**Hand-over after the customer visit: folding camera quadcopter with laser turret**

The customer is a consumer camera brand that has its products made under contract. It wants a four-rotor camera aircraft for walkers and travellers. It folds into a day bag and carries a small laser turret on its back that looks out for obstacles. Volume is 60,000 a year.

What they need:
- Take-off mass 410 g, with everything fitted.
- A 7.4 V pack, 40 W in hover and 27 minutes in the air. Each rotor must pull 2.4 N at full throttle, for gusts.
- Folded, with the turret on, it goes into a bag pocket of 205 x 165 mm. It stands no more than 113 mm high.
- It unfolds by hand without tools, and nothing may fold by itself in flight.
- The camera looks from the horizon to straight down. The picture stays level and steady when the aircraft leans 18 degrees forward or 25 degrees sideways, or twitches 20 degrees in heading.
- The turret looks all round, over the rotors, in 2.5 s at most. Its laser is class 1. It comes off by hand.
- The owner swaps the battery without tools and can't put it in upside down. It charges by USB-C outside the aircraft. The microSD card comes out without opening anything.
- Dry weather up to 40 °C, from a path or a table.

The body is white. They aim at 95 dollars ex works with battery, so every extra piece and every minute on the line will be questioned.

The maker is a plastics moulder with its own electronics assembly line. It has no paint line and no insert or two-shot moulding. All assembly is by hand with electric screwdrivers.

The designer's answer:

Heights are above the ground, y runs from nose to tail, and the turret stands at y = 0.

## What hover and gusts ask for

27 minutes at 40 W is 18 Wh. Two 2.6 Ah cells in series hold 7.4 x 2.6 = 19.2 Wh and weigh 102 g, so a quarter of the mass is spent before anything else is drawn.

Load cases:
- Hover at 410 g: 1.0 N a rotor.
- Full throttle: 2.4 N up at the end of an arm, with 0.03 N m of motor reaction trying to turn the arm about its hinge.
- Standing and landing: the camera hangs under the nose and must clear the ground.

## Four main choices

| Choice | Taken | Rejected | Why it loses |
|---|---|---|---|
| Rotor | 182 mm, two folding blades | 130 mm | Ideal hover power rises as 1/diameter, by 40% |
| Folded arms | Front pair high, rear pair low | All at one level, side by side | Adds about 17 mm a side: 145 becomes 179 mm, over the 165 mm pocket |
| Holding an arm open | Sprung cam that a hand overrides | Push-button lock | One more action for the owner on each arm, and a locked arm can't give way in a knock |
| Steadying the camera | Three driven axes | Pitch and roll only | Heading twitches go straight into the picture |

The front hinges stand at 55.9 mm and the rear ones at 22 mm. Folded, the rear blades reach up to about 47 mm and the front arms' undersides lie at 48.9 mm or higher, so they pass. The rear arms fold first. The front legs, under the motor pods, also hold the video antennas.

## Arms that stay out and still fold

Each arm is a downward-open channel, 12.6 x 11 mm with 1.2 mm walls, closed by a screwed cover. The front arm is the longer, at 114 mm from hinge to rotor. At the start of its beam the thrust gives 2.4 x 102 = 245 N mm. The channel alone has a section modulus of about 60 mm³, so it sees 4 MPa, under a tenth of PC-ABS's yield stress. Stress doesn't decide this section. An open channel twists easily, so teeth on the cover wedge between ribs in the walls.

The cost aim decides the hinge. The arm turns on a 6.2 mm post moulded in the frame and a 9.6 mm journal moulded in the upper shell, with no steel pin or bush. An acetal cam keyed in the arm rides in notches on the journal's end:
- The spring is 0.9 mm wire with two coils, about 7.5 N/mm. Compressed by 2.7 mm it gives 20 N, and 25 N at the crest.
- Folding takes 25 N x tan(35° + 8° friction) x 4.2 mm, about 0.1 N m, plus some 0.02 N m at the shim. That is four times the motor's reaction, and about 1 N of hand force at the pod.
- The notches lie 5 degrees past the stops, so the cam keeps pressing the arm onto its stop.

## Rotors and their motors

The motors are bought 1,700 rpm/V outrunners in two ball bearings. Each gives 5.6 mN m per ampere and is rated at 0.018 N m, 0.03 peak. Hover at 4,600 rpm takes 0.013 N m with a good blade and perhaps 0.016 with this one. Blades are screwed straight to the bell by shoulder screws, which saves a hub. They swing back for the bag and spread when they spin.

## A camera that hangs level

Yaw, roll and pitch each have a direct-drive motor of 4 mN m, because gear backlash would show in the picture. The main imbalance about the roll axis is the pitch motor itself: 4.4 g at 17 mm from the roll axis, or 0.7 mN m. Leads run through hollow shafts, and moulded lugs stop every axis so that nothing winds up without power. Four silicone balls keep rotor vibration out.

## A turret that sees over the rotors

The front blades top out near 78 mm, and the laser looks out at 104.6 mm. A geared stepper of 10 mN m turns the head at 180 degrees/s on a plastic journal. A wire loop allows one turn, so the head sweeps back and forth without slip rings. Two pegs lead its ten pins into the socket, and two hooks release when their pads are squeezed.

## Battery, boards and wires

The turret takes the roof, and the video and ground-sensing modules take the belly, so the battery slides in from the tail. Two side tabs release it at about 4 N each, and a rib under it stops it upside down. Its own board carries a 20 A fuse, the protection, the USB-C charger and the power switch.

The main board lies over the battery tunnel on silicone grommets. The compass sits in the nose, far from the motor current but only some 20 mm from the gimbal yaw motor's magnets, whose effect on it is still to be measured and corrected. The video module's card slot opens at a finger notch in the right flank. Its 2.5 W leaves through a heat spreader and belly vents, which dry-weather use allows. Plugs for the 3.3 V sensors, the 5 V video module and the gimbal board at pack voltage have 4, 5 and 6 ways, so none of these leads can reach another's supply. Arm wires cross each hinge in a free bow.

## Pieces, materials and processes

At 60,000 a year nearly everything is injection moulded. Without a paint line the colour is in the plastic. Without insert moulding, 1.7 mm screws form their threads in plain bosses, and soft feet are moulded alone and glued on.

| Pieces | Material | Process | What it asks of the shape |
|---|---|---|---|
| Frame, upper shell, belly cover, nose fascia, arms, arm covers | PC-ABS | Injection moulding | 0.55 to 0.7° draft, walls near 1.2 mm; the battery tunnel needs a slide |
| Gimbal, camera case, turret housings | PC-ABS | Injection moulding | Open backs, closed by lids |
| Top panel, windows, lenses | PC | Injection moulding, polished cavities | Gates hidden in seats |
| Battery case and cap | PC-ABS V0 | Injection moulding, welded | Long tapered core |
| Blades | PA6-GF30 | Injection moulding | Edges at least 0.8 mm |
| Hinge cams | acetal (POM) | Injection moulding | Straight pull |
| Feet, belly pad | TPU | Injection moulding | Socket on the core |
| Blade screws | cold-heading steel C10C | Cold heading, rolled thread | Shoulder and cross formed in two blows |
| Pivot sleeve | brass C360 | Turning | One chucking |
| Hinge springs | stainless steel 304 | Coiling | Two coils of 0.9 mm wire |
| Main, gimbal, battery and lamp boards | FR4 | Etching, reflow soldering | Rounded rectangles |
| Heat spreader | aluminium 1050-H14 | Stamping | Flat blank |
| Cell pads and guard | foam, PC | Die cutting | Flat outlines |

Motors, bearings, cells, connectors, camera, positioning, video and ranging modules are bought.

## Building and servicing it

1. Arms are built with motor, lamp, cam, spring and cover.
2. They drop onto the frame's posts. The gimbal hangs in from below, and the boards go on top.
3. The video module goes in from below, and the belly cover closes over it with five screws.
4. The upper shell is plugged in while it lies beside the frame. Six screws from below then close it and capture all four hinges.
5. Blades, turret and battery go on last, so the owner or a service bench can change them without opening the body.

## Check against the brief

| Target | Verdict |
|---|---|
| 410 g | Missed: about 434 g by estimate. The housings and arms must lose 24 g, plus whatever stronger motors add; a weight list by piece has to show where thinner walls are still stiff enough |
| 40 W in hover | Missed by estimate: 4 x 0.016 N m x 482 rad/s = 31 W at the shafts, about 49 W with motor losses and electronics. The blades must be reshaped to need only 0.013 N m: 4 x 0.013 x 482 = 25 W, and the lower current then has to bring the other 18 W down to 15. That leaves nothing spare, so hover power must be measured with the new blades |
| 27 minutes | Missed: 20 to 23 by estimate, to be flown. A larger pack would worsen the mass. At 40 W this one lasts 49/40 as long, 25 to 28 minutes, so it also needs cells with a tenth more energy at the same weight, probably dearer |
| 2.4 N a rotor | Missed by estimate, to be tested. At 0.016 N m in hover, the 0.03 N m peak stops near 1.9 N. A 16 A limit also keeps all four from peaking together. Even with the new blades 2.4 N takes 2.4 x 0.013 = 0.031 N m, so the motors need a higher peak, perhaps at more weight but no taller, as the folded rear blades clear the nose's underside by only about 3.5 mm. The limit, fuse, battery connector and new cells must be worked out for all four at once |
| Pocket 205 x 165 mm | Met: 182 x 145 mm over the laid-back blades |
| 113 mm high | Met: 110.6 mm |
| Arms by hand, none folding in flight | Met by calculation: 0.12 N m against the motor's 0.03, and still 0.07 if vibration removes all friction; cam wear to be tested |
| Camera | Angles met: 20° up for the 18° lean, 90° down, roll ±32.5° for 25°, yaw ±22.5° for 20°. Steadiness to be tested in flight |
| Turret | Met: 2.0 s a turn, class 1 module, off by hand. Sight over the rotors to be tested: a beam that spreads more than about 7° below level meets the front blades, so the ranging module must be chosen to stay within that |
| Battery, USB-C, card | Met: the tabs need no tool, an upside-down pack stops 30 mm short, the charger is in the pack, and the card comes out at its notch with the right rear arm swung out |
| Path or table | Met standing on a table. Landings and paths to be tested: the level camera clears the ground by 7.7 mm, but by only 2.6 mm at its worst tilt and about 1 mm when it is rolled as well, so grit can touch it. The controller must therefore be made to hold the camera level during take-off and landing |
| 40 °C, dry | To be tested: motors may run 30 K warmer, near 70 °C at their plastic seats. How hot the video module and the cells get isn't shown; both need a heat calculation, which may ask for a larger spreader or more vents |
| 95 dollars | Not costed. Moulded hinges, no propeller hubs and glued lids serve it; 75 screws don't. A priced parts list and the minutes on the line must settle it before release |

Weak spots that stay open: front blade tips pass the shell at about 4 mm, from which hinge play and blade bending must still be subtracted. The front arm covers near the pods need a lasting-load test. At 4 m/s the aircraft covers 8 m during one turret turn, so at speed the turret should watch the way ahead, if you agree to give up the all-round view then.

The model that follows doesn't yet have the changes named in the table. Its release waits for the blades, motors, current limit, fuse, battery connector, cells and lighter housings and arms, because your thrust, flight time and mass depend on them.

design.py (build123d, millimetres) builds the pieces and their assembly, and ends with product, the parts list, where each made piece names the folder of its shop programs. Its other words: bodies: what moves as one, the first standing still; joins: how the copies of a body hold; joints: a tree, each at 0 in the pose drawn; stops: copies that meet at the end of a range; followers: pushed along until they touch; springs: their two ends; cables: drawn only; order: each copy with the way it comes from, and how far; show: about six seconds of the product at work; yearly: how many are made in a year; spec: the ratings, loads, sizes and flows of such a product; drives: what moves each axis; tools: tool points with their payload; balances: it walks, flies, swims or balances. Part 1 of 3:

FILE: design.py
"""Folding camera quadcopter with a three-axis gimbal and a laser turret. The nose points to -y, the aircraft's left is +x."""
import functools
import math

from build123d import *


WALL = 1.2
DRAFT, LEAST_DRAFT = 0.7, 0.55
PLAY = 0.1  # between mouldings that nest
LEAD_IN = 0.4
GLUE = 0.04  # on the diameter of a bonded seat
SIDES = (1, -1)  # left, right

# Thread-forming screws 1.7 in all plastic bosses
PILOT, CLEAR, BOSS, HEAD_ROOM = 1.35, 1.9, 3.8, 3.7

# Body. Outlines are corners (x, y) or (x, y, radius) of the left half, from nose to tail.
SEAM, REAR_SEAM, BELLY = 55.5, 33.5, 18
SEAM_LINE = [(-140, SEAM), (25.2, SEAM, 5), (42.6, 37.4, 5), (51, 36.5), (54, REAR_SEAM), (160, REAR_SEAM)]  # y, z and radius
FLANK = 25.8
SHOULDER, WAIST = (40.2, -10, 14), (FLANK, 9.5, 12)
TAIL = [(FLANK, 91.5, 4), (20.5, 96, 6), (0, 100, 70)]
PLAN = [(15, -73.5, 10), (19.3, -72.5, 3), (30.2, -64.7, 1.6), SHOULDER, WAIST, *TAIL]
ROOF = [(-80, 70.9), (-58, 73.4), (-40, 75), (-5, 76.1), (45, 76.8), (76, 77.4), (104, 75.4)]  # y, z
CREASE, CREASE_R, FACET = 20, 6, 18  # the roof falls away at this angle outside the crease
EAVE_R, BROW_R, COVE_R, BELLY_R = 1.2, 0.8, 3, 0.8
SCOOP_LIP, SCOOP_SLOPE, SCOOP_HALF = (-73.5, 65), 46, 14
NOSE_MOUTH = [(29.6, 50), (29.6, SEAM), (28.9, 66.4, 1), (19, 69.9, 3), (13.5, 63.9, 4)]  # x, z
SPONSON = [(20, 49), (40.8, 75, 5), (40.8, 87.8, 5), (27, 96.4, 4), (20, 96.4)]
SPONSON_TOP, SPONSON_BEVEL, SPONSON_FLOOR, SPONSON_RIB = 41.6, 3.2, 21, (30.9, 31.7, 64.4, 76.2)
CHIN = [(17.5, -70.8, 6), (30.9, -61, 1.6), SHOULDER, WAIST, (FLANK, 20)]
CHIN_LINE = [(-80, 54), (-66, 54), (-58, 52.7), (-42, 50.5), (30, 50.5)]  # underside of the nose: y, z
TUB_FRONT, CHEEK_FRONT, CHEEK_WIDE = -11.5, -15.8, 4.2
TUB = [(FLANK, TUB_FRONT), (FLANK, 23), (FLANK + 0.5, 43), *[(x + 0.5 * (x > 0), y + 0.5, r) for x, y, r in TAIL]]
SLOTS, SLOT_PITCH, SLOT_Y, VENT_STRIP = 6, 3.7, -55.6, (24.4, 5.6, 1)
DISH_FRONT, DISH_SLOPE, DISH_BEVEL = (-61, 73.2), 3.2, 16  # the roof dips round the panel's front: y, z, and two angles
PANEL = [(11, -52.3, 2), (13.4, -56.4, 1), (16.9, -42, 20), (16.9, 55, 5)]
DECK, DECK_TOP = [(0, -46.8, 45), (14.9, -44, 5), (16.3, -30, 30), (16.3, 54.4, 4.6)], 77.6
OVAL_Y, OVAL = 76.5, (24.4, 12.4)
FLANK_EYES, FLANK_EYE_Z, FLANK_EYE_D = (33.3, 77.3), 66, 8
EYE_X, EYE_Z, EYE_FRONT, EYE_D, EYE_LENS = 21.8, 61.3, -72, 9.6, 7.6
FASCIA, FASCIA_LEAN = [(16, -70.2), (32, -59.7)], 0.15
NOSE_SCREW, FASCIA_TAB = (25, -55), 55.8
FLANK_RIBS = [(18, SEAM), (46, 37)]  # y, and the seam's height there

# Battery and its tunnel, which both widen toward the tail
FLOOR, BAY_HALF, TUNNEL_TOP = 25, 23.2, 54.6
TUNNEL_FRONT, TUNNEL_END, TUNNEL_HALF, TUNNEL_HIGH, BATTERY_Z = 8, 90.5, 19.1, 25.4, 40
BATTERY_PLAY, BATTERY_END, BATTERY_WALL = 0.2, 98, 1
NECK_LONG, NECK_PLAY = 8, 0.05  # the tunnel's end narrows and centres the pack's nose on the plug
KEY_X, KEY_FRONT, KEY_RIB = 9, 68, (1.2, 2)  # upside down, the pack stops on this rib 30 mm short of home
LATCH_ROOT, LATCH_CATCH, LATCH_HALF, LATCH_BARB, LATCH_ROOM, CAP_END = 78, 93.4, 4, 1.3, 4, 102
LATCH_THICK, LATCH_TAPER, LATCH_TIP = 1.8, 88, 1.2  # 4 N on each tab frees the pack
CELL = (34, 68, 10.4)
CELL_FRONT, CELL_PAD, CELL_PAD_CORNER = 16.5, (16, 40, 2), 3
END_PAD, END_PAD_FITTED, CELL_STOPS = (28, 18, 2), 1.5, (-13, -9, 9, 13)
GUARD, GUARD_TABS, GUARD_Y = (28, 20, 1.5), (17, 24), CELL_FRONT + CELL[1] + END_PAD_FITTED
THERMISTOR, THERMISTOR_AT = (3, 6, 0.5), (-11.5, 70)
PACK_BOARD, PACK_BOARD_Y, PACK_SCREW = (34, 22, 1), 93.8, (13, 7.5)
PACK_BUTTON, PACK_USB, PACK_LAMPS = (0, 1.2), (0, -6), [(x, 7) for x in (-6, -2, 2, 6)]
STRAP, STRAP_X = (5, 0.5), 11.5  # copper 5 x 0.3 in its film
PACK_LEADS = {"pack plus": (7.2, 9.3), "pack minus": (-11, 9.3), "cell plus": (15.4, -1.4), "cell minus": (-15.4, -1.4), "cell middle": (-10.2, -9.7), "thermistor": (14, -9.6)}
PLUG_Z, PLUG_POLES = 48.5, {"plus": (1.25, 3.75), "minus": (-1.25, -3.75)}  # x of the blades, for the pack and the main board alike
PLUG_BODY, PLUG_SCREW, PLUG_SEAT, PLUG_LEAD_Y = (7, 1.9, 6.7), (8.6, 11), 56.9, -3.9  # the body's half width, front and back

# Boards and modules
MAIN_BOARD, MAIN_Y, MAIN_Z = (43, 87, 1), 37, 61
MAIN_HOLES = [(s * 16, MAIN_Y + t * 18.5) for s in SIDES for t in SIDES]
BOARD_HOLE, BOARD_CORNER, LAMP_CORNER = 2, 1.5, 1
GROMMET_D, GROMMET_GROOVE, GROMMET_BORE, GROMMET_FLANGE = 6.6, 4.8, 3.4, 1.2
GROMMET_SEAT, GROMMET_TOP = MAIN_Z - GROMMET_FLANGE, MAIN_Z + MAIN_BOARD[2] + GROMMET_FLANGE - 0.2  # the screw seats on the spigot and squeezes the grommet by 0.2
MOTOR_SOCKET_X, LAMP_SOCKET_X, FRONT_LAMP_SOCKET_Y = 13, 3.2, 1.6
GIMBAL_SOCKET, VIDEO_SOCKET, TURRET_SOCKET, GPS_SOCKET, COMPASS_SOCKET = (-15, 25), (14.5, 25), (0, 15), (0, 56), (17, 30.6)
SENSOR_PINS, VIDEO_PINS, GIMBAL_PINS = 4, 5, 6  # JST SH sockets for 3.3 V, 5 V and the pack's voltage: no lead mates with another supply than its own
LINK_SOCKET_X, LOOM_SOCKET_X, SENSOR_SOCKET_X = -12, 5, -8
GPS_Y, GPS_Z, GPS_HOLES = 76.5, 70, [(s * 16, 76.5) for s in SIDES]
COMPASS, COMPASS_Y, COMPASS_Z = (14, 9, 1), -63, 56  # in the nose, far from the motor current
BELLY_SCREWS = [(s * 20, y) for s in SIDES for y in (-4, 62)] + [(0, 90)]
BULGE, BULGE_Z = (16.5, -7, 66), 14
VIDEO_Y, VIDEO_Z, VIDEO = 35, 20.8, (44, 34, 1)
VIDEO_HOLES = [(s * 18.5, VIDEO_Y + s * 13) for s in SIDES]
CARD_HOLDER = (15, 14, 1.8)  # microSD, its mouth at the module's right edge
FLOW_Y, FLOW_BODY, SPREADER, SPREADER_CORNER = 2, 8.5, (25, 32, 1), 2
WIRE_HATCH = (-9, 9, -8.5, -2.5)
REAR_FOOT_AT, REAR_FOOT, FOOT_PEG = (21.4, 76), (7, 12), (2.4, 6.4)
# The folded aircraft tips onto this pad, with its camera clear of the table. Open, it lands on its feet; in a hard landing the frame's ribs back the pad
PAD_Y, BELLY_PAD, PAD_PEG, PAD_LIFT, PAD_RIBS = 12.5, (26, 5.6), (21, 1.6), 0.5, (-8.5, 0, 8.5)

# Arms: hinge (x, y, z), heading when open, heading when folded, length, drop to the pod
FRONT_ARM = ((32, -16.2, 55.9), -38.8, 88, 114, 7)
REAR_ARM = ((33.2, 81.3, 22), 33.8, -88.5, 105.5, 4.5)
ARM_WIDE, ARM_HIGH, ARM_FLAT, ARM_BEVEL, ARM_KNEE = 12.6, 11, 7, 2.8, 12
BARREL, POD, POD_HIGH, POD_BLEND, MOTOR_SINK = 14.8, 22, 13, 1.6, 2.6
POST, POST_RECESS, POST_SEAT, SHIM, BARREL_TOP = 6.2, 0.8, 4.4, 0.3, 2.2
JOURNAL, JOURNAL_BORE = 9.6, 7
CEILING, ARM_PLAY = ARM_HIGH - BARREL_TOP, 0.15  # the spring takes up this end play
CAM_D, CAM_THICK, CAM_RECESS, CAM_KEY = 11.8, 2, 0.5, (2.4, 5.1)  # a key's width and inner radius
CAM_TOOTH, CAM_CREST, CAM_FLANK, CAM_PAST, RIDGE_R = 1.3, 0.2, 35, 5, 4.7
SPRING_WIRE, SPRING_D, SPRING_COILS, SPRING_FREE = 0.9, 8.2, 2, 8.4  # 20 N as fitted
CAM_GAP = PLAY + round(RIDGE_R * math.sin(math.radians(CAM_PAST)) * math.tan(math.radians(CAM_FLANK)), 2)
CAM_Z = CEILING - CAM_GAP - CAM_THICK
SPRING_FITTED = CAM_Z + CAM_RECESS - WALL
ARM_KEYS, ARM_KEY, ARM_KEY_Y = 5, (7, 2.7), (3.9, 4.9)  # teeth on each edge of a cover: length and height; inner and outer face
MOTOR_PLUG_SLOT, MOTOR_PLUG_BACK = (9.4, 2.8), 7  # the motor's plug passes it
CUP_HIGH, LAMP_BACK, LAMP, ANTENNA = 3, 25, (12, 5, 0.8), (2.2, 24)
LEG_OUT, LEG_TOP, LEG_END, LEG_END_Z, FOOT_HIGH = 2.5, (7, 10.6), (5.4, 8.2), 13, 21.5

# Rotors
BELL_D, BELL_BOTTOM, BELL_TOP, BLADE_SEAT = 20.2, 3.4, 12.3, 12.8
MOTOR_PCD, MOTOR_SHAFT, MOTOR_BEARING = 12, 2, (5, 2.5)
MOTOR_SCREW_HEAD = 5  # tightened to 0.06 N m, it presses the arm's seat with under 10 MPa
BLADE_PIVOT, ROOT_D, ROOT_HIGH, ROOT_RING, BLADE_PLAY = 5.2, 9.4, 5.4, (8.6, 0.3), 0.15
SHOULDER_D, SCREW_HEAD, SCREW_CROSS, BLADE_THREAD, THREAD_RELIEF = 3, (5.6, 1.2), (2.8, 1), 3.2, 0.9
# x from the pivot; y and z of the leading edge; y and z of the trailing edge; thickness
BLADE = [(1, 3.7, 3.3, -2.4, 2.3, 2.4), (6, 5.8, 4.1, -3.5, 1.2, 2.2), (11, 8.1, 5, -5.9, 0.2, 1.9), (16, 9.9, 5.6, -7.9, -2.9, 1.7), (21, 10.1, 5.7, -8.6, -4.1, 1.6),
         (28, 9.7, 5.4, -8.2, -3.6, 1.5), (38, 9.3, 5, -7.2, -2.6, 1.4), (50, 8.8, 4.6, -6, -1.4, 1.3), (62, 8.1, 4.2, -4.8, -0.3, 1.2), (72, 7.3, 3.9, -3.9, 0.6, 1.1),
         (78, 6.2, 3.6, -3.8, 0.9, 1), (82.5, 3.6, 2.9, -4.2, 1, 1), (86, -1.4, 1.8, -4.7, 1.1, 0.9)]
BLADE_EDGE = 0.8  # blunt edges
ROTOR_ANGLES = {"front left": 59, "front right": 133, "rear left": 110, "rear right": 44}
BLADE_LAGS = {("front right", 0): 2, ("rear right", 0): -2, ("rear right", 1): 3}

# Gimbal
PITCH_Y, PITCH_Z, YAW_Y = -51, 23.5, -42
CAMERA = [(10.2, -15.8, 3.6), (13, -1, 16), (10.6, 12.8, 3.6)]  # x, z about the pitch axis
CAMERA_FACE, CAMERA_BROW, CAMERA_BACK = 14.4, 16.6, 10.5
MAIN_LENS, UPPER_LENS = (2.5, -7.6), (4, 5.6)
BLUE_WINDOW = [(-10.8, 0, 1), (-5.8, 0, 1), (-4.6, 10.6, 1), (-9.2, 10.6, 1.6)]
LENS_POCKET = [(-4.4, -0.4, 1.4), (10.8, -0.4, 1.4), (9.1, 11.2, 2.6), (-3.2, 11.2, 1.8)]
MODULE_DEPTH = 5  # of the sensor board's front face, ahead of the pitch axis
CAMERA_SCREWS = [(-7.2, -12.2), (7.4, 9.2)]
MODULE_SCREWS = [(-6.2, -5), (-2, 2.6)]
CAMERA_HEEL = [(0.6, -17.8), (16, -17.8), (16, -9.7)]  # y, z: this bevel keeps the tilting camera 1 mm off its leads
YOKE_IN, YOKE_OUT, HOUSING_D, YOKE_BAR, YOKE_GUARD, YOKE_HIGH = 14, 20.6, 19.6, (21.5, 25.9), 17.4, 11
GIMBAL_MOTOR, GIMBAL_SHAFT, GIMBAL_PCD = (15, 5.2), (4, 7.7, 2.6), 11  # diameter and height; shaft's diameter, length and bore
GIMBAL_COLLAR, GIMBAL_NUT, GIMBAL_FLAT, PITCH_SHAFT = (5, 2), (5.5, 1.2), 0.3, 6  # a nut draws the yaw and the roll hub against their shaft's collar
PITCH_RANGE, ROLL_RANGE, PAST_RANGE = (-20, 90), 32.5, 4  # without power, lugs stop both axes this far past their ranges
PITCH_LUG, PITCH_CLOCK, ROLL_LUG = (2, 7.1, 8.4), 60, (1.6, 6.8, 8.8)  # a lug's width, inner and outer radius
ROLL_CUP, ROLL_CUP_D, YAW_CUP_D, YAW_ARM_Z, LOOM_Z = (-24.1, -15.1), 18.2, 20.2, (42.8, 47.2), 38.4
CUP_Z, PLATE_Z, DAMPER_HIGH, DAMPER_AT = 48.2, 56, 6, (12.5, 10)
TOP_PLATE_Z = PLATE_Z + WALL + DAMPER_HIGH
GIMBAL_HATCH, YAW_BEAM, YAW_STOP = (33.6, 28.6), 4.6, 25  # the gimbal's plate passes the hatch
MOUNT_SCREWS = [(s * 21, YAW_Y + y) for s in SIDES for y in (-3, 11)]
GIMBAL_BOARD, GIMBAL_BOARD_Z, GIMBAL_HOLES = (36, 28, 1), TOP_PLATE_Z + WALL + 3.1, [(s * 14.5, YAW_Y) for s in SIDES]
PIVOT_BEARING = (4, 7, 2.5)  # MR74
PIVOT_LENGTH, PIVOT_BORE, PIVOT_FLANGE, PIVOT_CHAMFER = 7.8, 2.5, (5, 0.6), 0.3

# Turret, on the z axis
CONE_BASE, CONE_TOP, CONE_Z = (13.8, -13.4, 16), (10.2, -10.2, 11.5), 89  # half width, front, back
NECK_D, COLLAR_D, CRADLE_Z = 18.6, 15.9, 95.6
HEAD_HALF, HEAD_Y, HEAD_TOP, HEAD_R = 10.3, (-11.8, 11.6), 110.6, 3
LUG_HALF, LUG_TOP, LUG_SCREW, EAR_HIGH = 14.6, 100.2, (12.2, 6.4), 4.8
APERTURE, APERTURE_Z = 1.9, 104.6
STEPPER, STEPPER_EARS = (10, 13.6), 8
TURRET_PINS, TURRET_PLUG_Y = 10, -8  # at 1 mm pitch
TURRET_PEG, PEG_D, PEG_LONG = (8.5, -3.5), 2.6, 5.2  # two pegs lead the pins in and carry a push from the side
HOOK_HALF, HOOK_Y, HOOK_X, HOOK_BARB, SLIT = 4, 6.5, 12.9, 0.6, 1.4


# ---- Shapes that several pieces use

def slope(angle):
    return math.tan(math.radians(angle))


def polar(r, angle):
    return r * math.cos(math.radians(angle)), r * math.sin(math.radians(angle))


def both(half):
    """The whole outline from its left half."""
    return [*half, *[(-c[0], *c[1:]) for c in reversed(half) if c[0]]]


def rect(x0, x1, y0, y1, r=0):
    return [(x0, y0, r), (x1, y0, r), (x1, y1, r), (x0, y1, r)]


def centred(wide, long, r=0, at=(0, 0)):
    return rect(at[0] - wide / 2, at[0] + wide / 2, at[1] - long / 2, at[1] + long / 2, r)


def outline(corners, inset=0.0):
    """A closed wire through anticlockwise corners, each with its radius, moved inward by inset."""
    points, ends = [Vector(c[0], c[1]) for c in corners], []
    for k, (p, c) in enumerate(zip(points, corners)):
        a, b = (p - points[k - 1]).normalized(), (points[(k + 1) % len(points)] - p).normalized()
        turn = math.atan2(a.cross(b).Z, a.dot(b))
        p += Vector(-a.Y - b.Y, a.X + b.X) * (inset / (1 + a.dot(b)))
        r = max(c[2] - inset * math.copysign(1, turn), 0.2) if len(c) > 2 and c[2] else 0
        reach = r * math.tan(abs(turn) / 2)
        ends.append((p - a * reach, p + (b - a).normalized() * (r / math.cos(turn / 2) - r) if r else None, p + b * reach))
    edges = []
    for (start, middle, end), after in zip(ends, ends[1:] + ends[:1]):
        if middle is not None:
            edges.append(Edge.make_three_point_arc(start, middle, end))
        if (after[0] - end).length > 1e-6:
            edges.append(Edge.make_line(end, after[0]))
    return Wire(edges)


def blend(*levels, on=Plane.XY):
    """A solid with straight sides through levels (corners, height, inset)."""
    return Solid.make_loft([on.offset(z) * outline(corners, inset) for corners, z, inset in levels], ruled=True)


def stack(corners, *levels, on=Plane.XY):
    return blend(*[(corners, z, inset) for z, inset in levels], on=on)


def prism(corners, a, b, inset=0.0, on=Plane.XY):
    return Solid.extrude(on.offset(a) * Face(outline(corners, inset)), on.z_dir * (b - a))


def drafted(corners, a, b, inset=0.0, angle=DRAFT, on=Plane.XY):
    """Narrows from a toward b."""
    return stack(corners, (a, inset), (b, inset + abs(b - a) * slope(angle)), on=on)


def pin(d, a, b, at=(0, 0), angle=DRAFT, on=Plane.XY):
    """A round boss or core pin, d across at a, which narrows toward b."""
    foot = Plane(on.from_local_coords((*at, a)), on.x_dir, on.z_dir * math.copysign(1, b - a))
    if not angle:
        return Solid.make_cylinder(d / 2, abs(b - a), foot)
    return Solid.make_cone(d / 2, d / 2 - abs(b - a) * slope(angle), abs(b - a), foot)


def rod(d, a, b, at=(0, 0), on=Plane.XY):
    return pin(d, a, b, at, 0, on)


def boss(root, tip, at=(0, 0), d=BOSS, on=Plane.XY):
    """A screw boss, d across at its tip."""
    return pin(d, tip, root, at, -DRAFT, on)


def pilot(mouth, end, at=(0, 0), on=Plane.XY):
    """The hole in which a screw forms its thread."""
    return pin(PILOT + 0.05, mouth, end, at, LEAST_DRAFT, on)


def under(line, down=0.0, floor=-60):
    """All that lies under a side line of corners."""
    return prism([(line[0][0], floor), (line[-1][0], floor), *[(y, z - down, *r) for y, z, *r in reversed(line)]], -90, 90, on=Plane.YZ)


def pair(solid):
    return [solid, solid.mirror(Plane.YZ)]


def d_rod(d, a, b, on=Plane.XY, flat=0.4):
    """A shaft or hole with one flat."""
    return rod(d, a, b, on=on) - prism(rect(-d, d, d / 2 - flat, d), min(a, b) - 1, max(a, b) + 1, on=on)


def revolved(profile):
    """Turns (r, z) points about z."""
    with BuildPart() as piece:
        with BuildSketch(Plane.XZ):
            Polygon(*profile, align=None)
        revolve(axis=Axis.Z)
    return piece.part


def sharp_edges(shape, low, high):
    """The edges between two heights at which the faces meet at an angle."""
    normals = {}
    for face in shape.faces():
        for edge in face.edges():
            normals.setdefault(edge, []).append(face.normal_at(edge @ 0.5))
    return [edge for edge, (a, *b) in normals.items() if b and a.get_angle(b[0]) > 8 and low < edge.bounding_box().min.Z and edge.bounding_box().max.Z < high]


def hinge_place(arm, side=1):
    (x, y, z), heading = arm[:2]
    return Location((side * x, y, z), (0, 0, heading if side > 0 else 180 - heading))


def fold_angle(arm, side=1):
    return side * (arm[2] - arm[1])


ARMS = {f"{end} {hand}": (arm, side) for end, arm in (("front", FRONT_ARM), ("rear", REAR_ARM)) for hand, side in (("left", 1), ("right", -1))}


# ---- Upper shell and its trim

@functools.cache
def roof(down=0.0):
    """All that lies under the roof, lowered by down."""
    fall = (50 - CREASE) * slope(FACET)
    section = lambda z: both([(50, z - 70), (50, z - fall), (CREASE, z, CREASE_R - down)])
    return Solid.make_loft([Plane.XZ.offset(-y) * outline(section(z - down)) for y, z in ROOF])


def scoop(wall=0.0):
    """The dip between the brows."""
    up_slope = Vector(0, *polar(1, SCOOP_SLOPE))
    across = Plane((0, *SCOOP_LIP), (1, 0, 0), -up_slope)
    return prism(both([(SCOOP_HALF, 0, 4), (SCOOP_HALF + 9, 8), (SCOOP_HALF + 9, 20)]), -22, 10, -wall, across)


@functools.cache
def upper_body(wall=0.0):
    low = REAR_SEAM - 2 - wall
    with BuildPart() as body:
        add(drafted(both(PLAN), low, 85, wall - (SEAM - low) * slope(DRAFT)))
        add(roof(wall), mode=Mode.INTERSECT)
        if not wall:
            fillet(sharp_edges(body.part, SEAM, 85), EAVE_R)
        add(scoop(wall), mode=Mode.SUBTRACT)
        if not wall:
            fillet(sharp_edges(body.part, SEAM, 85), BROW_R)
        add(pair(sponson_roof(wall)))
        if not wall:
            fillet([edge for edge in sharp_edges(body.part, REAR_SEAM, SPONSON_TOP + 4) if abs((edge @ 0.5).X) > FLANK + 4], EAVE_R)
    return body.part


def sponson_roof(wall):
    """The bevelled cap over the left rear hinge, which blends into the flank."""
    low, eave, top = REAR_SEAM - 2 - wall, SPONSON_TOP - SPONSON_BEVEL - 0.4 * wall, SPONSON_TOP - wall
    plan = SPONSON[:-1] + [(4, SPONSON[-1][1] - 5), (4, SPONSON[0][1])]
    cap = stack(plan, (low, wall), (eave, wall + 0.15), (top + 3, SPONSON_BEVEL + 3 + 0.4 * wall))
    flank = FLANK - wall
    section = [(14, low - 1), (50, low - 1), (50, top - 18 * slope(1)), (flank, top + 6 * slope(1), COVE_R + wall), (flank - 0.6, top + 8), (14, top + 8)]
    return cap & prism(section, -40, -110, on=Plane.XZ)


def arm_sweep(arm, half, z0, z1):
    """The room that the left arm sweeps near its hinge, widening from z0 to z1."""
    (x, y, _), first, last = arm[0], min(arm[1:3]), max(arm[1:3])
    spot = lambda along, across, heading: tuple(Vector(x, y) + Vector(along, across).rotate(Axis.Z, heading))[:2]
    corners = [(x, y), spot(0, -half, first), spot(40, -half, first), spot(45, 0, (first + last) / 2), spot(40, half, last), spot(0, half, last)]
    return drafted(corners, z0, z1, angle=-DRAFT)


def upper_notches():
    """Openings in the shell's rim: nose, front arms and battery."""
    top = FRONT_ARM[0][2] + ARM_HIGH + 0.3
    shoulder = arm_sweep(FRONT_ARM, ARM_WIDE / 2 + 0.2, top, SEAM - 3) + drafted(rect(22, 45, -12, 13.5), top, SEAM - 3, angle=-DRAFT)
    lean = prism([(-85, 50), (-59.4, 50), (-64.8, 67), (-85, 67)], 28, 36, on=Plane.YZ)
    half = TUNNEL_HALF + 0.9
    return [prism(both(NOSE_MOUTH), 60, 85, on=Plane.XZ), *pair(lean), *pair(shoulder), drafted(rect(-half, half, 90, 110), BATTERY_Z + TUNNEL_HIGH / 2 + 1.2, REAR_SEAM - 3, angle=-DRAFT)]


def flank_plane(y):
    return Plane((FLANK, y, FLANK_EYE_Z), (0, 1, 0), (1, 0, 0))


def ridge(half_length, z, high):
    """The detent's ridge along x, with its crest at z + high."""
    half = (high + 0.3) / slope(CAM_FLANK)
    return prism([(-half, z - 0.3), (half, z - 0.3), (0, z + high)], -half_length, half_length, on=Plane.YZ)


def hinge_journal(arm):
    """The left arm's upper journal with the detent's notches in its end, the boss for the hinge screw, and four ribs that take the arm's thrust."""
    top, past = ARM_HIGH + 9, math.copysign(CAM_PAST, fold_angle(arm))
    with BuildPart() as journal:
        add(boss(top, CEILING, d=JOURNAL))
        chamfer(journal.edges().sort_by(Axis.Z)[0], PLAY)
        add(pin(JOURNAL_BORE, CEILING, top), mode=Mode.SUBTRACT)
        add([ridge(JOURNAL, CEILING, CAM_TOOTH - PLAY + 0.02).rotate(Axis.Z, a) for a in (-past, fold_angle(arm) + past)], mode=Mode.SUBTRACT)
        add(boss(top, CEILING - POST_RECESS))
        add([drafted(centred(13.6, 0.9), ARM_HIGH + ARM_PLAY, top, angle=-LEAST_DRAFT).rotate(Axis.Z, a - arm[1]) for a in (0, 90)])
    return hinge_place(arm) * journal.part


def oval(a, b, inset=0.0):
    return prism(centred(*OVAL, OVAL[1] / 2, (0, OVAL_Y)), a, b, inset)


def dish_plane():
    return Plane((0, *DISH_FRONT), (1, 0, 0), (0, *polar(1, 90 + DISH_SLOPE)))


def make_upper_shell():
    with BuildPart() as inside:  # bosses and ledges
        add([*pair(hinge_journal(FRONT_ARM)), *pair(hinge_journal(REAR_ARM))])
        add(pair(boss(76, FASCIA_TAB + WALL, NOSE_SCREW)))
        add([boss(78, GPS_Z + 1, at) for at in GPS_HOLES])
        add(upper_body(WALL / 2) + under(SEAM_LINE), mode=Mode.INTERSECT)  # the rear bosses reach under the seam and seat in their posts
        add((prism(both(PANEL[:-1] + [(PANEL[-1][0], 63.4, 5)]), 68, 80, -1.6) + oval(68, 80, -1) & roof(WALL / 2)) - roof(2.1))
    with BuildPart() as shell:
        add(upper_body())
        add(oval(74, 80, -1) & roof(-0.25))  # rim round the oval
        add(upper_body(WALL), mode=Mode.SUBTRACT)
        catch = drafted(rect(TUNNEL_HALF + 0.9, 24, LATCH_CATCH + 0.25, 98), REAR_SEAM - 1, 80, angle=-LEAST_DRAFT)
        add(pair(catch & upper_body(WALL / 2)))  # square faces for the battery's latches
        add([under(SEAM_LINE), *upper_notches()], mode=Mode.SUBTRACT)
        add(inside.part)
        add(blend((rect(-16, 16, 40, 56, 5), 76.4, 0), (rect(-20, 20, 38, 65, 13), 77.6, 0)), mode=Mode.SUBTRACT)  # the tail rises behind the panel
        dish = both([(13, -2, 5), *[(x + 0.3, y - DISH_FRONT[0], 10) for x, y in (PANEL[2][:2], (PANEL[2][0], 10))]])
        add(drafted(dish, 0, 1.5, angle=DISH_BEVEL - 90, on=dish_plane()), mode=Mode.SUBTRACT)
        add(drafted(centred(*VENT_STRIP[:2], 2.2, (0, SLOT_Y + 0.6 - DISH_FRONT[0])), -0.3, VENT_STRIP[2] - 0.3, angle=40, on=dish_plane()))
        add(prism(both(PANEL), 68, 80, -PLAY) + oval(68, 80, -PLAY) - roof(1), mode=Mode.SUBTRACT)
        add([prism(rect(-15, 15, -44, 51, 4), 68, 80), oval(68, 80, 1.6)], mode=Mode.SUBTRACT)
        with BuildSketch(Plane.XY.offset(70)):
            with Locations((0, SLOT_Y)), GridLocations(SLOT_PITCH, 0, SLOTS, 1):
                RectangleRounded(1.7, 3.4, 0.3)
        extrude(amount=6, mode=Mode.SUBTRACT)
        for y in FLANK_EYES:
            add(pair(pin(FLANK_EYE_D + 4, -0.6, 0.7, angle=45, on=flank_plane(y))))
            add(pair(rod(FLANK_EYE_D + 2 * PLAY, -0.2, 2, on=flank_plane(y))), mode=Mode.SUBTRACT)
        for ((x, y, z), *_), end in ((FRONT_ARM, 15.2), (REAR_ARM, 18.6)):
            add(pair(pilot(z + CEILING - POST_RECESS, z + end, (x, y))), mode=Mode.SUBTRACT)
        add(pair(pilot(FASCIA_TAB + WALL, FASCIA_TAB + 14.4, NOSE_SCREW)), mode=Mode.SUBTRACT)
        add([pilot(GPS_Z + 1, GPS_Z + 5.7, at) for at in GPS_HOLES], mode=Mode.SUBTRACT)
    return shell.part


def deck_body(wall=0.0):
    """The panel's raised middle, which carries the turret."""
    crest = [(0, -41.2, 40), (13, -38.6, 5), (14.6, -26, 30), (14.6, 52.8, 3.4)]
    return blend((both(DECK), 72, wall), (both(DECK), 75.4 - wall / 2, wall + 0.1), (both(crest), DECK_TOP - wall, wall / 2))


def hook_slots(a, b):
    return pair(prism(rect(HOOK_X - WALL - HOOK_BARB - 0.2, HOOK_X + PLAY, HOOK_Y - HOOK_HALF - 0.2, HOOK_Y + HOOK_HALF + 0.2), a, b))


def peg_holes():
    r, low = PEG_D / 2 + PLAY / 2, DECK_TOP - 3
    return pair(revolved([(0, low), (r - 0.04, low), (r, DECK_TOP - LEAD_IN), (r + LEAD_IN, DECK_TOP), (0, DECK_TOP)]).translate(TURRET_PEG))


def make_top_panel():
    with BuildPart() as panel:
        add(prism(both(PANEL), 70, 80) & roof(-0.15))
        add(deck_body())
        add([roof(1), deck_body(WALL)], mode=Mode.SUBTRACT)
        add(pair(boss(DECK_TOP - 0.5, DECK_TOP - 3, TURRET_PEG, PEG_D + 2.3)))
        add([*hook_slots(74, 80), *peg_holes()], mode=Mode.SUBTRACT)
        add(prism(centred(TURRET_PINS + 1, 3, at=(0, TURRET_PLUG_Y)), 74, 80, -PLAY), mode=Mode.SUBTRACT)  # the turret's socket
    return panel.part


def make_tail_window():
    with BuildPart() as window:
        add(oval(74, 80))
        add(roof(-0.15), mode=Mode.INTERSECT)
        add(roof(1), mode=Mode.SUBTRACT)
    return window.part


def make_flank_eye():
    r = FLANK_EYE_D / 2
    return revolved([(0, 0), (r, 0), (r, 1), (r - 0.3, 1.3), (r - 1.1, 1.3), (r - 1.4, 0.95), (r - 2.4, 1.25), (0, 1.4)])


def fascia_sheet(back=0.0, thick=WALL):
    """The leaning, bent sheet of the nose."""
    half = [(x, y + back) for x, y in FASCIA] + [(x, y + back + thick * (1.2 if k == 0 else 1)) for k, (x, y) in enumerate(reversed(FASCIA))]
    corners = half + [(-x, y) for x, y in reversed(half)]
    return Solid.extrude(Plane.XY.offset(SEAM - 10) * Face(outline(corners)), Vector(0, -FASCIA_LEAN, 1) * 40).translate((0, 10 * FASCIA_LEAN, 0))


def eye_bores():
    return pair(pin(EYE_LENS - 1, 58, -EYE_FRONT - 1.3, (EYE_X, EYE_Z), 1, Plane.XZ))


def make_fascia():
    front, eye = -EYE_FRONT, (EYE_X, EYE_Z)
    with BuildPart() as fascia:
        add(fascia_sheet())
        add(upper_body(WALL + 0.15), mode=Mode.INTERSECT)
        split(bisect_by=Plane.XY.offset(SEAM + PLAY))
        add(pair(pin(EYE_D, front, 58, eye, -2, Plane.XZ) - fascia_sheet(WALL / 2, 20)))
        x, y = NOSE_SCREW
        fork = drafted(rect(x - 2.8, x + 2.8, FASCIA_TAB, FASCIA_TAB + WALL), -y - 2.5, 70, 0.02, -LEAST_DRAFT, Plane.XZ)
        slot = prism([(x - 1, y - 1, 0.95), (x + 1, y - 1, 0.95), (x + 1.1, y + 6), (x - 1.1, y + 6)], FASCIA_TAB - 1, FASCIA_TAB + 2)
        add(pair((fork & fascia_sheet(WALL / 2, 20)) - slot))  # for the nose screws
        add(pair(rod(EYE_LENS + 2 * PLAY, front - 1.3, front + 1, eye, Plane.XZ)), mode=Mode.SUBTRACT)
        add(eye_bores(), mode=Mode.SUBTRACT)
        for z in (1, 2.4):  # grille lines
            add(prism(rect(-15, 15, SEAM + z, SEAM + z + 0.7), -FASCIA[0][1] + z * FASCIA_LEAN - 0.3, 75, on=Plane.XZ), mode=Mode.SUBTRACT)
    return fascia.part


def lens(d, rim, high):
    """Flat below and domed above."""
    with BuildPart() as piece:
        with BuildSketch(Plane.XZ):
            with BuildLine():
                Polyline((0, high), (0, 0), (d / 2, 0), (d / 2, rim))
                TangentArc((0, high), (d / 2, rim), tangent=(1, 0))
            make_face()
        revolve(axis=Axis.Z)
    return piece.part


def make_eye_lens():
    return lens(EYE_LENS, 1, 1.4)


# ---- Main frame and belly

@functools.cache
def frame_body(wall=0.0):
    """Nose tray, tub and sponsons; with a wall, the room in them."""
    top = SEAM + 2 + wall
    with BuildPart() as body:
        add(drafted(both(CHIN), top, 45, wall - (top - SEAM) * slope(DRAFT)))
        add(under(CHIN_LINE, -wall), mode=Mode.SUBTRACT)
        tub = drafted(both(TUB), top, FLOOR + wall if wall else BELLY, wall - (top - SEAM) * slope(DRAFT))
        add(tub if wall else tub.fillet(BELLY_R, [edge for edge in sharp_edges(tub, 0, BELLY + 1) if (edge @ 0.5).Y > TUB_FRONT + 1]))
        inner = BAY_HALF if wall else 20
        sponson = [(inner, SPONSON[0][1] + (inner - 20) * 1.25), *SPONSON[1:-1], (inner, SPONSON[-1][1])]
        add(pair(stack(sponson, (REAR_SEAM + 1 + wall, wall), (BELLY + 1.4 + wall / 2, wall + 0.2), (BELLY + wall, 0.8 + 0.6 * wall))))
    return body.part


def tunnel(inset=0.0, front=TUNNEL_FRONT, end=125):
    """The battery's room, or with an inset the battery."""
    section = centred(2 * TUNNEL_HALF, TUNNEL_HIGH, 2.5, (0, BATTERY_Z))
    return stack(section, *[(-y, inset - (y - TUNNEL_FRONT) * slope(LEAST_DRAFT)) for y in (front, end)], on=Plane.XZ)


def battery_key(play=0.0, end=125):
    """The rib under the pack, or with play its groove."""
    low = BATTERY_Z - TUNNEL_HIGH / 2 - (KEY_FRONT - TUNNEL_FRONT) * slope(LEAST_DRAFT) + BATTERY_PLAY
    return drafted(rect(KEY_X - KEY_RIB[0] / 2, KEY_X + KEY_RIB[0] / 2, low - KEY_RIB[1], low + 0.5), play - KEY_FRONT, -end, -play, -LEAST_DRAFT, Plane.XZ)


def battery_room():
    neck = TUNNEL_FRONT + NECK_LONG
    section, inset = centred(2 * TUNNEL_HALF, TUNNEL_HIGH, 2.5, (0, BATTERY_Z)), lambda y: (TUNNEL_FRONT - y) * slope(LEAST_DRAFT)
    return stack(section, (-TUNNEL_FRONT, BATTERY_PLAY - NECK_PLAY), (-neck, inset(neck)), (-125, inset(125)), on=Plane.XZ) + battery_key(0.3)


def plug_pocket():
    """The left of two angle ribs on the tunnel's end wall, which locate the battery plug and take the pack's push."""
    x, y, t = PLUG_BODY[0] + 0.15, PLUG_BODY[1] - 0.15, 1
    corners = [(x - 2, y - t), (x + t, y - t), (x + t, TUNNEL_FRONT - 0.6), (x, TUNNEL_FRONT - 0.6), (x, y), (x - 2, y)]
    return stack(corners, (FLOOR + WALL / 2, (FLOOR - TUNNEL_TOP) * slope(LEAST_DRAFT)), (TUNNEL_TOP - 1, 0), (TUNNEL_TOP - 0.2, 0.3))


def compass_post():
    """The left of two slotted posts on the nose's floor."""
    x, y, gap = COMPASS[0] / 2, COMPASS_Y, COMPASS[2] / 2 + PLAY / 2
    post = drafted(rect(x - 1.4, x + 1.1, y - gap - 1, y + gap + 1), 50, COMPASS_Z + 5) - under(CHIN_LINE, -WALL / 2)
    return post - drafted(rect(0, x + PLAY / 2, y - gap, y + gap), COMPASS_Z, COMPASS_Z + 6, angle=-2)


def bay():
    return both([(BAY_HALF, TUB_FRONT + 1.7, 2), (BAY_HALF, 91.8, 2), (19.4, 94.8, 4), (0, 98.4, 68)])


def frame_notches():
    """The slots in which the arms swing."""
    return [*pair(arm_sweep(REAR_ARM, ARM_WIDE / 2 + 0.02, SPONSON_FLOOR, REAR_SEAM + 3)), *pair(arm_sweep(FRONT_ARM, ARM_WIDE / 2 + 0.02, SEAM - 1, SEAM + 3))]


def frame_counterbores():
    """Where the shell's screws go in from below."""
    posts = [pin(HEAD_ROOM, arm[0][2] + POST_SEAT, 10 if arm is REAR_ARM else 48, arm[0][:2], -0.6) for arm in (FRONT_ARM, REAR_ARM)]
    return [p for one in (*posts, pin(HEAD_ROOM, FASCIA_TAB - 1.4, 48, NOSE_SCREW, -DRAFT)) for p in pair(one)]


def hinge_seat(arm, floor):
    """The left arm's post with a recess for the shell's boss, the spoked ring for its shim, and its stops."""
    floor -= arm[0][2]
    edge = math.copysign(ARM_WIDE / 2 + 0.02, fold_angle(arm))
    with BuildPart() as seat:
        add(pin(12, floor, -SHIM) - pin(9.6, 0, floor - 1))
        add([drafted(centred(10.8, 1), floor, -SHIM, angle=LEAST_DRAFT).rotate(Axis.Z, a) for a in (0, 90)])
        add(pin(POST, 0, floor, angle=-DRAFT) + pin(POST, 0, CEILING, angle=LEAST_DRAFT))
        chamfer(seat.edges().sort_by(Axis.Z)[-1], LEAD_IN)
        add(pin(BOSS + PLAY, CEILING - POST_RECESS, CEILING, angle=-15), mode=Mode.SUBTRACT)
        rib = rect(8, 27 if arm is FRONT_ARM else 24, *sorted((edge, edge + math.copysign(1.5, edge))))
        add(drafted(rib, floor, ARM_HIGH, angle=LEAST_DRAFT).rotate(Axis.Z, fold_angle(arm)))
        if arm is FRONT_ARM:  # the stop when open, with two buttresses and a tie to the side wall; the sponson's wall is the rear arm's
            stop = [(4.6, 0), (4.6, -9), (5.9, -9), (5.9, -1.5), (8.3, -1.5), (8.3, -9), (9.6, -9), (9.6, 0)]
            add(drafted([(x, y - edge) for x, y in stop], floor, 3.2, angle=LEAST_DRAFT))
            add(drafted(rect(9, 10.8, -edge - 1.4, -edge - 0.1), floor, -1, angle=LEAST_DRAFT))
    return hinge_place(arm) * seat.part


def make_main_frame():
    nose_floor = CHIN_LINE[-1][1] + WALL / 2
    grow = (TUNNEL_END - TUNNEL_FRONT) * slope(LEAST_DRAFT)
    with BuildPart() as frame:
        add(frame_body())
        cheek = [(FLANK - CHEEK_WIDE, CHEEK_FRONT), (FLANK - 0.1, CHEEK_FRONT), (FLANK - 0.1, TUB_FRONT + 1), (FLANK - 2.1, TUB_FRONT + 1), (FLANK - 2.1, CHEEK_FRONT + 2), (FLANK - CHEEK_WIDE, CHEEK_FRONT + 2)]
        add(pair(drafted(cheek, nose_floor, BELLY, angle=0.6)))
        add(under(SEAM_LINE), mode=Mode.INTERSECT)
        add([frame_body(WALL), *frame_notches()], mode=Mode.SUBTRACT)
        for y, z in FLANK_RIBS:  # their tongues back the upper shell against a hand's grip
            inner = FLANK - WALL + (SEAM - z) * slope(DRAFT)
            add(pair(drafted(rect(TUNNEL_HALF + 1, inner + 0.3, y - 0.5, y + 0.5), z - 1, FLOOR + WALL / 2, angle=-LEAST_DRAFT)))
            add(pair(prism([(inner - 3, z - 1), (inner - PLAY, z - 1), (inner - 0.14, z + 1.9), (inner - 0.7, z + 2.5), (inner - 2.9, z + 2.5)], -y - 0.5, 0.5 - y, on=Plane.XZ)))
        add(drafted(bay(), BELLY, FLOOR), mode=Mode.SUBTRACT)
        # Battery tunnel with the board's bosses on its deck
        add(drafted(both([(TUNNEL_HALF + 1.1, TUNNEL_FRONT - 1.1, 1), (TUNNEL_HALF + 1.1 + grow, TUNNEL_END)]), TUNNEL_TOP, FLOOR + WALL / 2, angle=-0.6))
        add(drafted(rect(KEY_X - 2.6, KEY_X + 2.6, KEY_FRONT - 1.6, 99), FLOOR + 0.5, FLOOR - 1.9) & frame_body())  # under the key's groove
        add(battery_room(), mode=Mode.SUBTRACT)
        add([prism(rect(-12, 12, a, b, 3), 50, 56) for a, b in ((20, 50), (54, 84))], mode=Mode.SUBTRACT)
        add(drafted(rect(-6, 6, 5, 15), PLUG_Z - 3, 56, angle=-DRAFT), mode=Mode.SUBTRACT)  # way for the plug's blades
        add([*pair(plug_pocket()), *pair(boss(TUNNEL_TOP - 0.5, PLUG_SEAT, PLUG_SCREW))])
        add(pair(pilot(PLUG_SEAT, PLUG_SEAT - 3.5, PLUG_SCREW)), mode=Mode.SUBTRACT)
        add([boss(TUNNEL_TOP - 0.5, GROMMET_SEAT, at, 5.2) for at in MAIN_HOLES])
        add([revolved([(0, GROMMET_SEAT), (GROMMET_BORE / 2, GROMMET_SEAT), (GROMMET_BORE / 2 - 0.03, GROMMET_TOP - LEAD_IN), (GROMMET_BORE / 2 - 0.3, GROMMET_TOP), (0, GROMMET_TOP)]).translate(at)
             for at in MAIN_HOLES])
        add([pilot(GROMMET_TOP, GROMMET_TOP - 7, at) for at in MAIN_HOLES], mode=Mode.SUBTRACT)
        add(pair(compass_post()))
        add(pair(drafted(rect(*SPONSON_RIB), SPONSON_FLOOR - 0.2, BELLY + WALL / 2, angle=-DRAFT)))  # on the floor of each rear arm's slot
        # Hinges, gimbal mount and nose screws
        add([*pair(hinge_seat(FRONT_ARM, nose_floor)), *pair(hinge_seat(REAR_ARM, BELLY + WALL / 2))])
        add([b - under(CHIN_LINE, -WALL / 2) for b in (*[boss(50, TOP_PLATE_Z, at) for at in MOUNT_SCREWS], *pair(boss(50, FASCIA_TAB, NOSE_SCREW, 5.8)))])
        add([pilot(TOP_PLATE_Z, nose_floor + 2, at) for at in MOUNT_SCREWS], mode=Mode.SUBTRACT)
        add(frame_counterbores(), mode=Mode.SUBTRACT)
        add([h for at in (FRONT_ARM[0][:2], REAR_ARM[0][:2], NOSE_SCREW) for h in pair(rod(CLEAR, 25, 70, at))], mode=Mode.SUBTRACT)
        add([prism(centred(*GIMBAL_HATCH, 4, (0, YAW_Y)), 45, 56), prism(rect(*WIRE_HATCH, 2), FLOOR - 1, FLOOR + 3)], mode=Mode.SUBTRACT)
        # Belly bay
        for places, tip, end in ((BELLY_SCREWS, BELLY + WALL, FLOOR + 0.2), (VIDEO_HOLES, VIDEO_Z + VIDEO[2], FLOOR + 1.3)):
            add([boss(FLOOR + 0.5, tip, at) for at in places])
            add([pilot(tip, end, at) for at in places], mode=Mode.SUBTRACT)
        add([drafted(centred(0.9, 8, at=(x, PAD_Y)), BULGE_Z + WALL, FLOOR + 0.5, angle=-DRAFT) for x in PAD_RIBS])
        add(drafted(centred(10, CARD_HOLDER[1], at=(-FLANK, VIDEO_Y)), BELLY - 1, FLOOR - 1), mode=Mode.SUBTRACT)  # a fingernail reaches the card here
    return frame.part


def belly_bulge(wall=0.0):
    half, front, back = BULGE
    return stack(rect(-half, half, front, back, 6), (BULGE_Z + wall, 3 + 0.45 * wall), (BELLY + 0.4 + wall, 0.45 * wall - 0.3))


def foot_peg(size, top, long, at=(0, 0), play=0.0):
    return drafted(centred(*size, 0.4 * min(size), at), top, top - long, -play)


def make_belly_cover():
    with BuildPart() as cover:
        add([prism(bay(), BELLY, BELLY + WALL, 0.15), belly_bulge()])
        add(belly_bulge(WALL), mode=Mode.SUBTRACT)
        fence = centred(FLOW_BODY, FLOW_BODY, at=(0, FLOW_Y))  # clocks the flow module
        add(drafted(fence, BULGE_Z + WALL / 2, BULGE_Z + WALL + 1.5, -1.1, 3) - drafted(fence, BULGE_Z + WALL, BULGE_Z + WALL + 2, -PLAY / 2, -8))
        with BuildSketch(Plane.XY.offset(BULGE_Z)):
            with Locations((0, VIDEO_Y + 2)), GridLocations(3.4, 15, 7, 3):
                SlotOverall(12, 1.5, rotation=90)
            with Locations((0, FLOW_Y)):
                Circle(3.1)
        extrude(amount=WALL, mode=Mode.SUBTRACT)
        add([rod(CLEAR, BELLY, BELLY + WALL, at) for at in BELLY_SCREWS], mode=Mode.SUBTRACT)
        add([*pair(foot_peg(FOOT_PEG, BELLY, 8, REAR_FOOT_AT)), foot_peg(PAD_PEG, BULGE_Z, 7, (0, PAD_Y))])
    return cover.part


def make_foot(size, peg, high):
    sole = centred(size[0] - 1, 0.8 * size[1], 1.6)
    with BuildPart() as foot:
        add(blend((sole, 0, 0.6), (sole, 0.6, 0), (centred(*size, 2), high, 0)))
        add(foot_peg(peg, high, high - 2, play=GLUE / 2), mode=Mode.SUBTRACT)
    return foot.part


def make_rear_foot():
    return make_foot(REAR_FOOT, FOOT_PEG, BELLY)


def make_belly_pad():
    return make_foot(BELLY_PAD, PAD_PEG, BULGE_Z - PAD_LIFT)


# ---- Arms. Each is built along x from its hinge, with the underside of its barrel at z = 0.

def sag(arm, x):
    """Height of the arm's underside at x."""
    return -arm[4] * min(max((x - ARM_KNEE) / (arm_stations(arm)[2] - ARM_KNEE), 0), 1)


def arm_stations(arm):
    return 0, ARM_KNEE, arm[3] - POD / 2 - POD_BLEND - 0.4, arm[3]


def under_arm(arm, up=0.0):
    line = [(x, sag(arm, x) + up) for x in (-40, *arm_stations(arm)[1:3], arm[3] + 40)]
    return prism([(-40, -90), (arm[3] + 40, -90), *reversed(line)], -40, 40, on=Plane.XZ)

@functools.cache
def arm_body(arm, wall=0.0):
    """Barrel, beam and pod; with a wall, the room in them, open below."""
    length, drop = arm[3:]
    half, past = ARM_WIDE / 2, 2 * wall
    section = both([(half + past * slope(1), -past - wall), (half - (ARM_HIGH - ARM_BEVEL) * slope(1), ARM_HIGH - ARM_BEVEL, 0.6), (ARM_FLAT / 2, ARM_HIGH, 0.6)])
    with BuildPart() as body:
        add(blend(*[([(y, z + sag(arm, x), *r) for y, z, *r in section], x, wall) for x in arm_stations(arm)], on=Plane.YZ))
        if wall:
            add([prism(rect(-1, BARREL / 2 - 1, -9, 9), ARM_HIGH - BARREL_TOP * wall / WALL, 20), prism(rect(length - 11, length + 1, -9, 9), POD_HIGH - MOTOR_SINK - drop - wall, 20)], mode=Mode.SUBTRACT)
        add(pin(BARREL - 2 * wall, -past, ARM_HIGH - BARREL_TOP * wall / WALL))
        add(pin(POD - 2 * wall, -drop - past, POD_HIGH - drop - (MOTOR_SINK + wall if wall else 0), (length, 0)))
        if not wall:
            fillet([edge for edge in sharp_edges(body.part, -drop - 1, ARM_HIGH - drop + 1) if (edge @ 0.5).X > length - POD / 2 - 0.5 and (edge @ 0.5).Z > 1 - drop], POD_BLEND)
    return body.part


def cover_screws(arm):
    return 11, round(arm[3] / 2), arm[3] - 3.4


def wire_gate():
    """The notch by which the wires leave the barrel."""
    return drafted(rect(-BARREL / 2 - 1, -4, -3.4, 3.4), CAM_Z - 0.3, -2, angle=-DRAFT)


def key_spots(arm):
    """The cover's teeth wedge between ribs in both walls as its screws are driven, and close the channel against twisting."""
    first, last = 19, arm[3] - 18
    return [first + k * (last - first) / (ARM_KEYS - 1) for k in range(ARM_KEYS)]


def key_room(arm, x):
    return drafted(centred(ARM_KEY[0], ARM_WIDE + 2, at=(x, 0)), sag(arm, x) + WALL / 2, ARM_HIGH + 1)


def key_ribs(arm, x):
    low, top = sag(arm, x) + WALL + 0.6, ARM_HIGH
    ribs = drafted(centred(ARM_KEY[0] + 1.9, ARM_WIDE, at=(x, 0)), low, top, angle=-LEAST_DRAFT)
    return ribs - key_room(arm, x) - drafted(centred(ARM_KEY[0] + 4, 2 * ARM_KEY_Y[0], at=(x, 0)), low, top) & arm_body(arm, WALL / 2)


def cam_keys(low, top, play=0.0):
    return [drafted(rect(-CAM_KEY[0] / 2, CAM_KEY[0] / 2, CAM_KEY[1], BARREL / 2 - WALL / 2), low, top, -play, -DRAFT).rotate(Axis.Z, a) for a in (0, 180)]


@functools.cache
def make_arm(arm):
    length, drop = arm[3:]
    seat, pod = POD_HIGH - MOTOR_SINK - drop, (length, 0)
    with BuildPart() as piece:
        add(arm_body(arm))
        add([arm_body(arm, WALL), wire_gate()], mode=Mode.SUBTRACT)
        add(pin(POD - 2.4, POD_HIGH - drop, seat, pod), mode=Mode.SUBTRACT)  # the motor's seat; the bell runs 0.8 above its rim
        # Bosses, keys, the lamp board's end ribs and holes
        for x in cover_screws(arm):
            ceiling = seat - WALL if x > length - POD / 2 else sag(arm, x) + ARM_HIGH - WALL
            add(boss(ceiling + 0.5, sag(arm, x) + CUP_HIGH, (x, 0), 3.5))
            add(pilot(sag(arm, x) + CUP_HIGH, ceiling, (x, 0)), mode=Mode.SUBTRACT)
        add([*cam_keys(CAM_Z, CEILING + 0.5), *[key_ribs(arm, x) for x in key_spots(arm)]])
        for x in (length - LAMP_BACK + s * (LAMP[0] / 2 + 0.7) for s in SIDES):
            ceiling = sag(arm, x) + ARM_HIGH - WALL
            add(drafted(centred(1, 3, at=(x, 0)), ceiling + 0.4, ceiling - 0.9, angle=1))
        add([rod(JOURNAL + 2 * PLAY, CEILING, ARM_HIGH), pin(JOURNAL + 2 * (PLAY + LEAD_IN), ARM_HIGH, ARM_HIGH - LEAD_IN, angle=45)], mode=Mode.SUBTRACT)
        with BuildSketch(Plane.XY.offset(seat)):
            with Locations(pod), PolarLocations(MOTOR_PCD / 2, 3):
                Circle(1.1)
            with Locations((length - MOTOR_PLUG_BACK, 0)):
                SlotOverall(*MOTOR_PLUG_SLOT, rotation=90)
        extrude(amount=-WALL, mode=Mode.SUBTRACT)
    return piece.part


def make_front_left_arm():
    return make_arm(FRONT_ARM)


def make_front_right_arm():
    return mirror(make_arm(FRONT_ARM), Plane.XZ)


def make_rear_left_arm():
    return make_arm(REAR_ARM)


def make_rear_right_arm():
    return mirror(make_arm(REAR_ARM), Plane.XZ)


def leg_section(z):
    """The front leg's outline at this height above the floor, about its own middle."""
    top = FRONT_ARM[0][2] - FRONT_ARM[4]
    long, wide = (b + (a - b) * (z - LEG_END_Z) / (top - LEG_END_Z) for a, b in zip(LEG_TOP, LEG_END))
    return [(-long / 2, -wide / 2, 1.4), (long / 2 - 0.7, -wide / 2, 1.4), (long / 2 + 0.3, 0, 6), (long / 2 - 0.7, wide / 2, 1.4), (-long / 2, wide / 2, 1.4)]


def leg_body(wall=0.0):
    hinge_z, top = FRONT_ARM[0][2], FRONT_ARM[0][2] - FRONT_ARM[4] + 0.5 + wall
    return blend(*[(leg_section(z), z - hinge_z, wall) for z in (LEG_END_Z + wall, top)]).translate((FRONT_ARM[3] + LEG_OUT, 0, 0))


def lamp_place(arm, up=0.0):
    x = arm[3] - LAMP_BACK
    return Location((x, 0, sag(arm, x) + up), (0, math.degrees(math.atan(sag(arm, x) - sag(arm, x + 1))), 0))


def cover_cups(arm):
    return [pin(HEAD_ROOM, sag(arm, x) + CUP_HIGH - WALL, sag(arm, x) - 1, (x, 0), -DRAFT) for x in cover_screws(arm)]


def post_lead_in():
    return pin(POST + 0.2 + 2 * LEAD_IN, 0, LEAD_IN, angle=45)


def make_arm_cover(arm):
    length, gap = arm[3], WALL + 0.15
    with BuildPart() as cover:
        with BuildSketch():
            Circle(BARREL / 2 - gap)
            Rectangle(length, ARM_WIDE - 2 * gap, align=(Align.MIN, Align.CENTER))
            with Locations((length, 0)):
                Circle(POD / 2 - gap)
        extrude(amount=12, both=True)
        add(under_arm(arm, WALL), mode=Mode.INTERSECT)
        add(under_arm(arm), mode=Mode.SUBTRACT)
        for x in key_spots(arm):
            top, rise = sag(arm, x) + WALL + ARM_KEY[1], ARM_KEY[1] + WALL / 2
            tooth = stack(rect(x - ARM_KEY[0] / 2, x + ARM_KEY[0] / 2, *ARM_KEY_Y), (top - rise, 0), (top - 0.8, (rise - 0.8) * slope(DRAFT)), (top, 0.25))
            add([tooth, tooth.mirror(Plane.XZ)])
        # A collar centres the spring, and two ribs carry its push to the first screw until the arm stands on its shim
        add([pin(SPRING_D + 2.6, WALL / 2, CUP_HIGH, angle=1), *[drafted(rect(0, cover_screws(arm)[0] - 1, s * 1.4 - 0.65, s * 1.4 + 0.65), WALL / 2, CUP_HIGH - 0.2) for s in SIDES]])
        add(pin(SPRING_D + 0.2, WALL, CUP_HIGH, angle=-6), mode=Mode.SUBTRACT)
        add([boss(sag(arm, x) + WALL / 2, sag(arm, x) + CUP_HIGH, (x, 0), 5.6) for x in cover_screws(arm)])
        if arm is FRONT_ARM:  # the collar fills the pod and bears under the motor's seat, so the leg's loads pass the cover's plate
            low, high, pod = WALL - arm[4], POD_HIGH - MOTOR_SINK - WALL - arm[4], (length, 0)
            way_in = drafted(rect(length - POD, length, -3.5, 3.5), low - 1, high + 1, angle=-1)
            past_screws = [drafted(rect(0, POD, -2.2, 2.2), high - 1.5, high + 1, angle=-2).rotate(Axis.Z, 120 * k).translate(pod) for k in range(3)]
            add(pin(POD - 2 * gap, low, high, pod, 1) - pin(POD - 2 * gap - 2 * WALL, low - 1, high + 1, pod, -1) - way_in - past_screws)
            add(leg_body())
            floor, socket = LEG_END_Z + 1 - FRONT_ARM[0][2], 1.4  # for the antenna's end
            add([leg_body(1).split(Plane.XY.offset(floor + socket)), pin(ANTENNA[0] + PLAY, floor, floor + socket, (length + LEG_OUT, 0), -10)], mode=Mode.SUBTRACT)
        add([*cover_cups(arm), *[rod(CLEAR, -9, 5, (x, 0)) for x in cover_screws(arm)], rod(POST + 0.2, -1, 2)], mode=Mode.SUBTRACT)
        add(post_lead_in(), mode=Mode.SUBTRACT)
        add(prism(centred(10.3, 4.2, 2.1, (length - LAMP_BACK, 0)), -9, 0), mode=Mode.SUBTRACT)
    return cover.part


def make_front_arm_cover():
    return make_arm_cover(FRONT_ARM)


def make_rear_arm_cover():
    return make_arm_cover(REAR_ARM)


def make_front_foot():
    sleeve = lambda z, grow, narrow=0.0: ([(x, y - math.copysign(narrow, y) * bool(y), r) for x, y, r in leg_section(z)], z, -grow)
    with BuildPart() as foot:
        add(blend(sleeve(0, 0.25, 0.5), sleeve(6.4, 0.25, 0.5), sleeve(6.8, 0.6, 0.3), sleeve(11.2, 0.6, 0.3), sleeve(11.6, 0.95), sleeve(FOOT_HIGH, 0.95)))
        add(blend(sleeve(LEG_END_Z, GLUE / 2), sleeve(FOOT_HIGH + 1, GLUE / 2)), mode=Mode.SUBTRACT)
        add(drafted(centred(2.4, 3.8, 1), LEG_END_Z + 0.5, 2, angle=1), mode=Mode.SUBTRACT)
    return foot.part


def cam_hollow():
    """The spring's recess and the bore, with a lead-in for the post."""
    r = POST / 2 + PLAY
    return revolved([(0, 0), (SPRING_D / 2 + 0.3, 0), (SPRING_D / 2 + PLAY, CAM_RECESS), (r + 0.3, CAM_RECESS), (r, CAM_RECESS + 0.5), (r, 4), (0, 4)])


def make_hinge_cam():
    with BuildPart() as cam:
        Cylinder(CAM_D / 2, CAM_THICK, align=(Align.CENTER, Align.CENTER, Align.MIN))
        add(ridge(CAM_D / 2, CAM_THICK, CAM_TOOTH) & rod(2 * RIDGE_R, 0, CAM_THICK + CAM_TOOTH - CAM_CREST))
        add([cam_hollow(), *cam_keys(0, CAM_THICK, PLAY / 2)], mode=Mode.SUBTRACT)
    return cam.part


def tube(outer, inner, high):
    return revolved([(inner / 2, 0), (outer / 2, 0), (outer / 2, high), (inner / 2, high)])


def make_hinge_spring():
    return tube(SPRING_D, SPRING_D - 2 * SPRING_WIRE, SPRING_FITTED)


def make_hinge_shim():
    return tube(12, POST + 0.2, SHIM)


def make_lamp_lens():
    with BuildPart() as lens:
        with BuildSketch():
            SlotOverall(10, 4)
        extrude(amount=WALL)
        with BuildSketch(Plane.XY.offset(WALL)):
            SlotOverall(12, 5.6)
        extrude(amount=1)
    return lens.part


def bare_board(size, holes=(), corner=BOARD_CORNER, hole=BOARD_HOLE):
    with BuildPart() as board:
        with BuildSketch():
            RectangleRounded(*size[:2], corner)
            for at in holes:
                with Locations(at):
                    Circle(hole / 2, mode=Mode.SUBTRACT)
        extrude(amount=size[2])
    return board.part
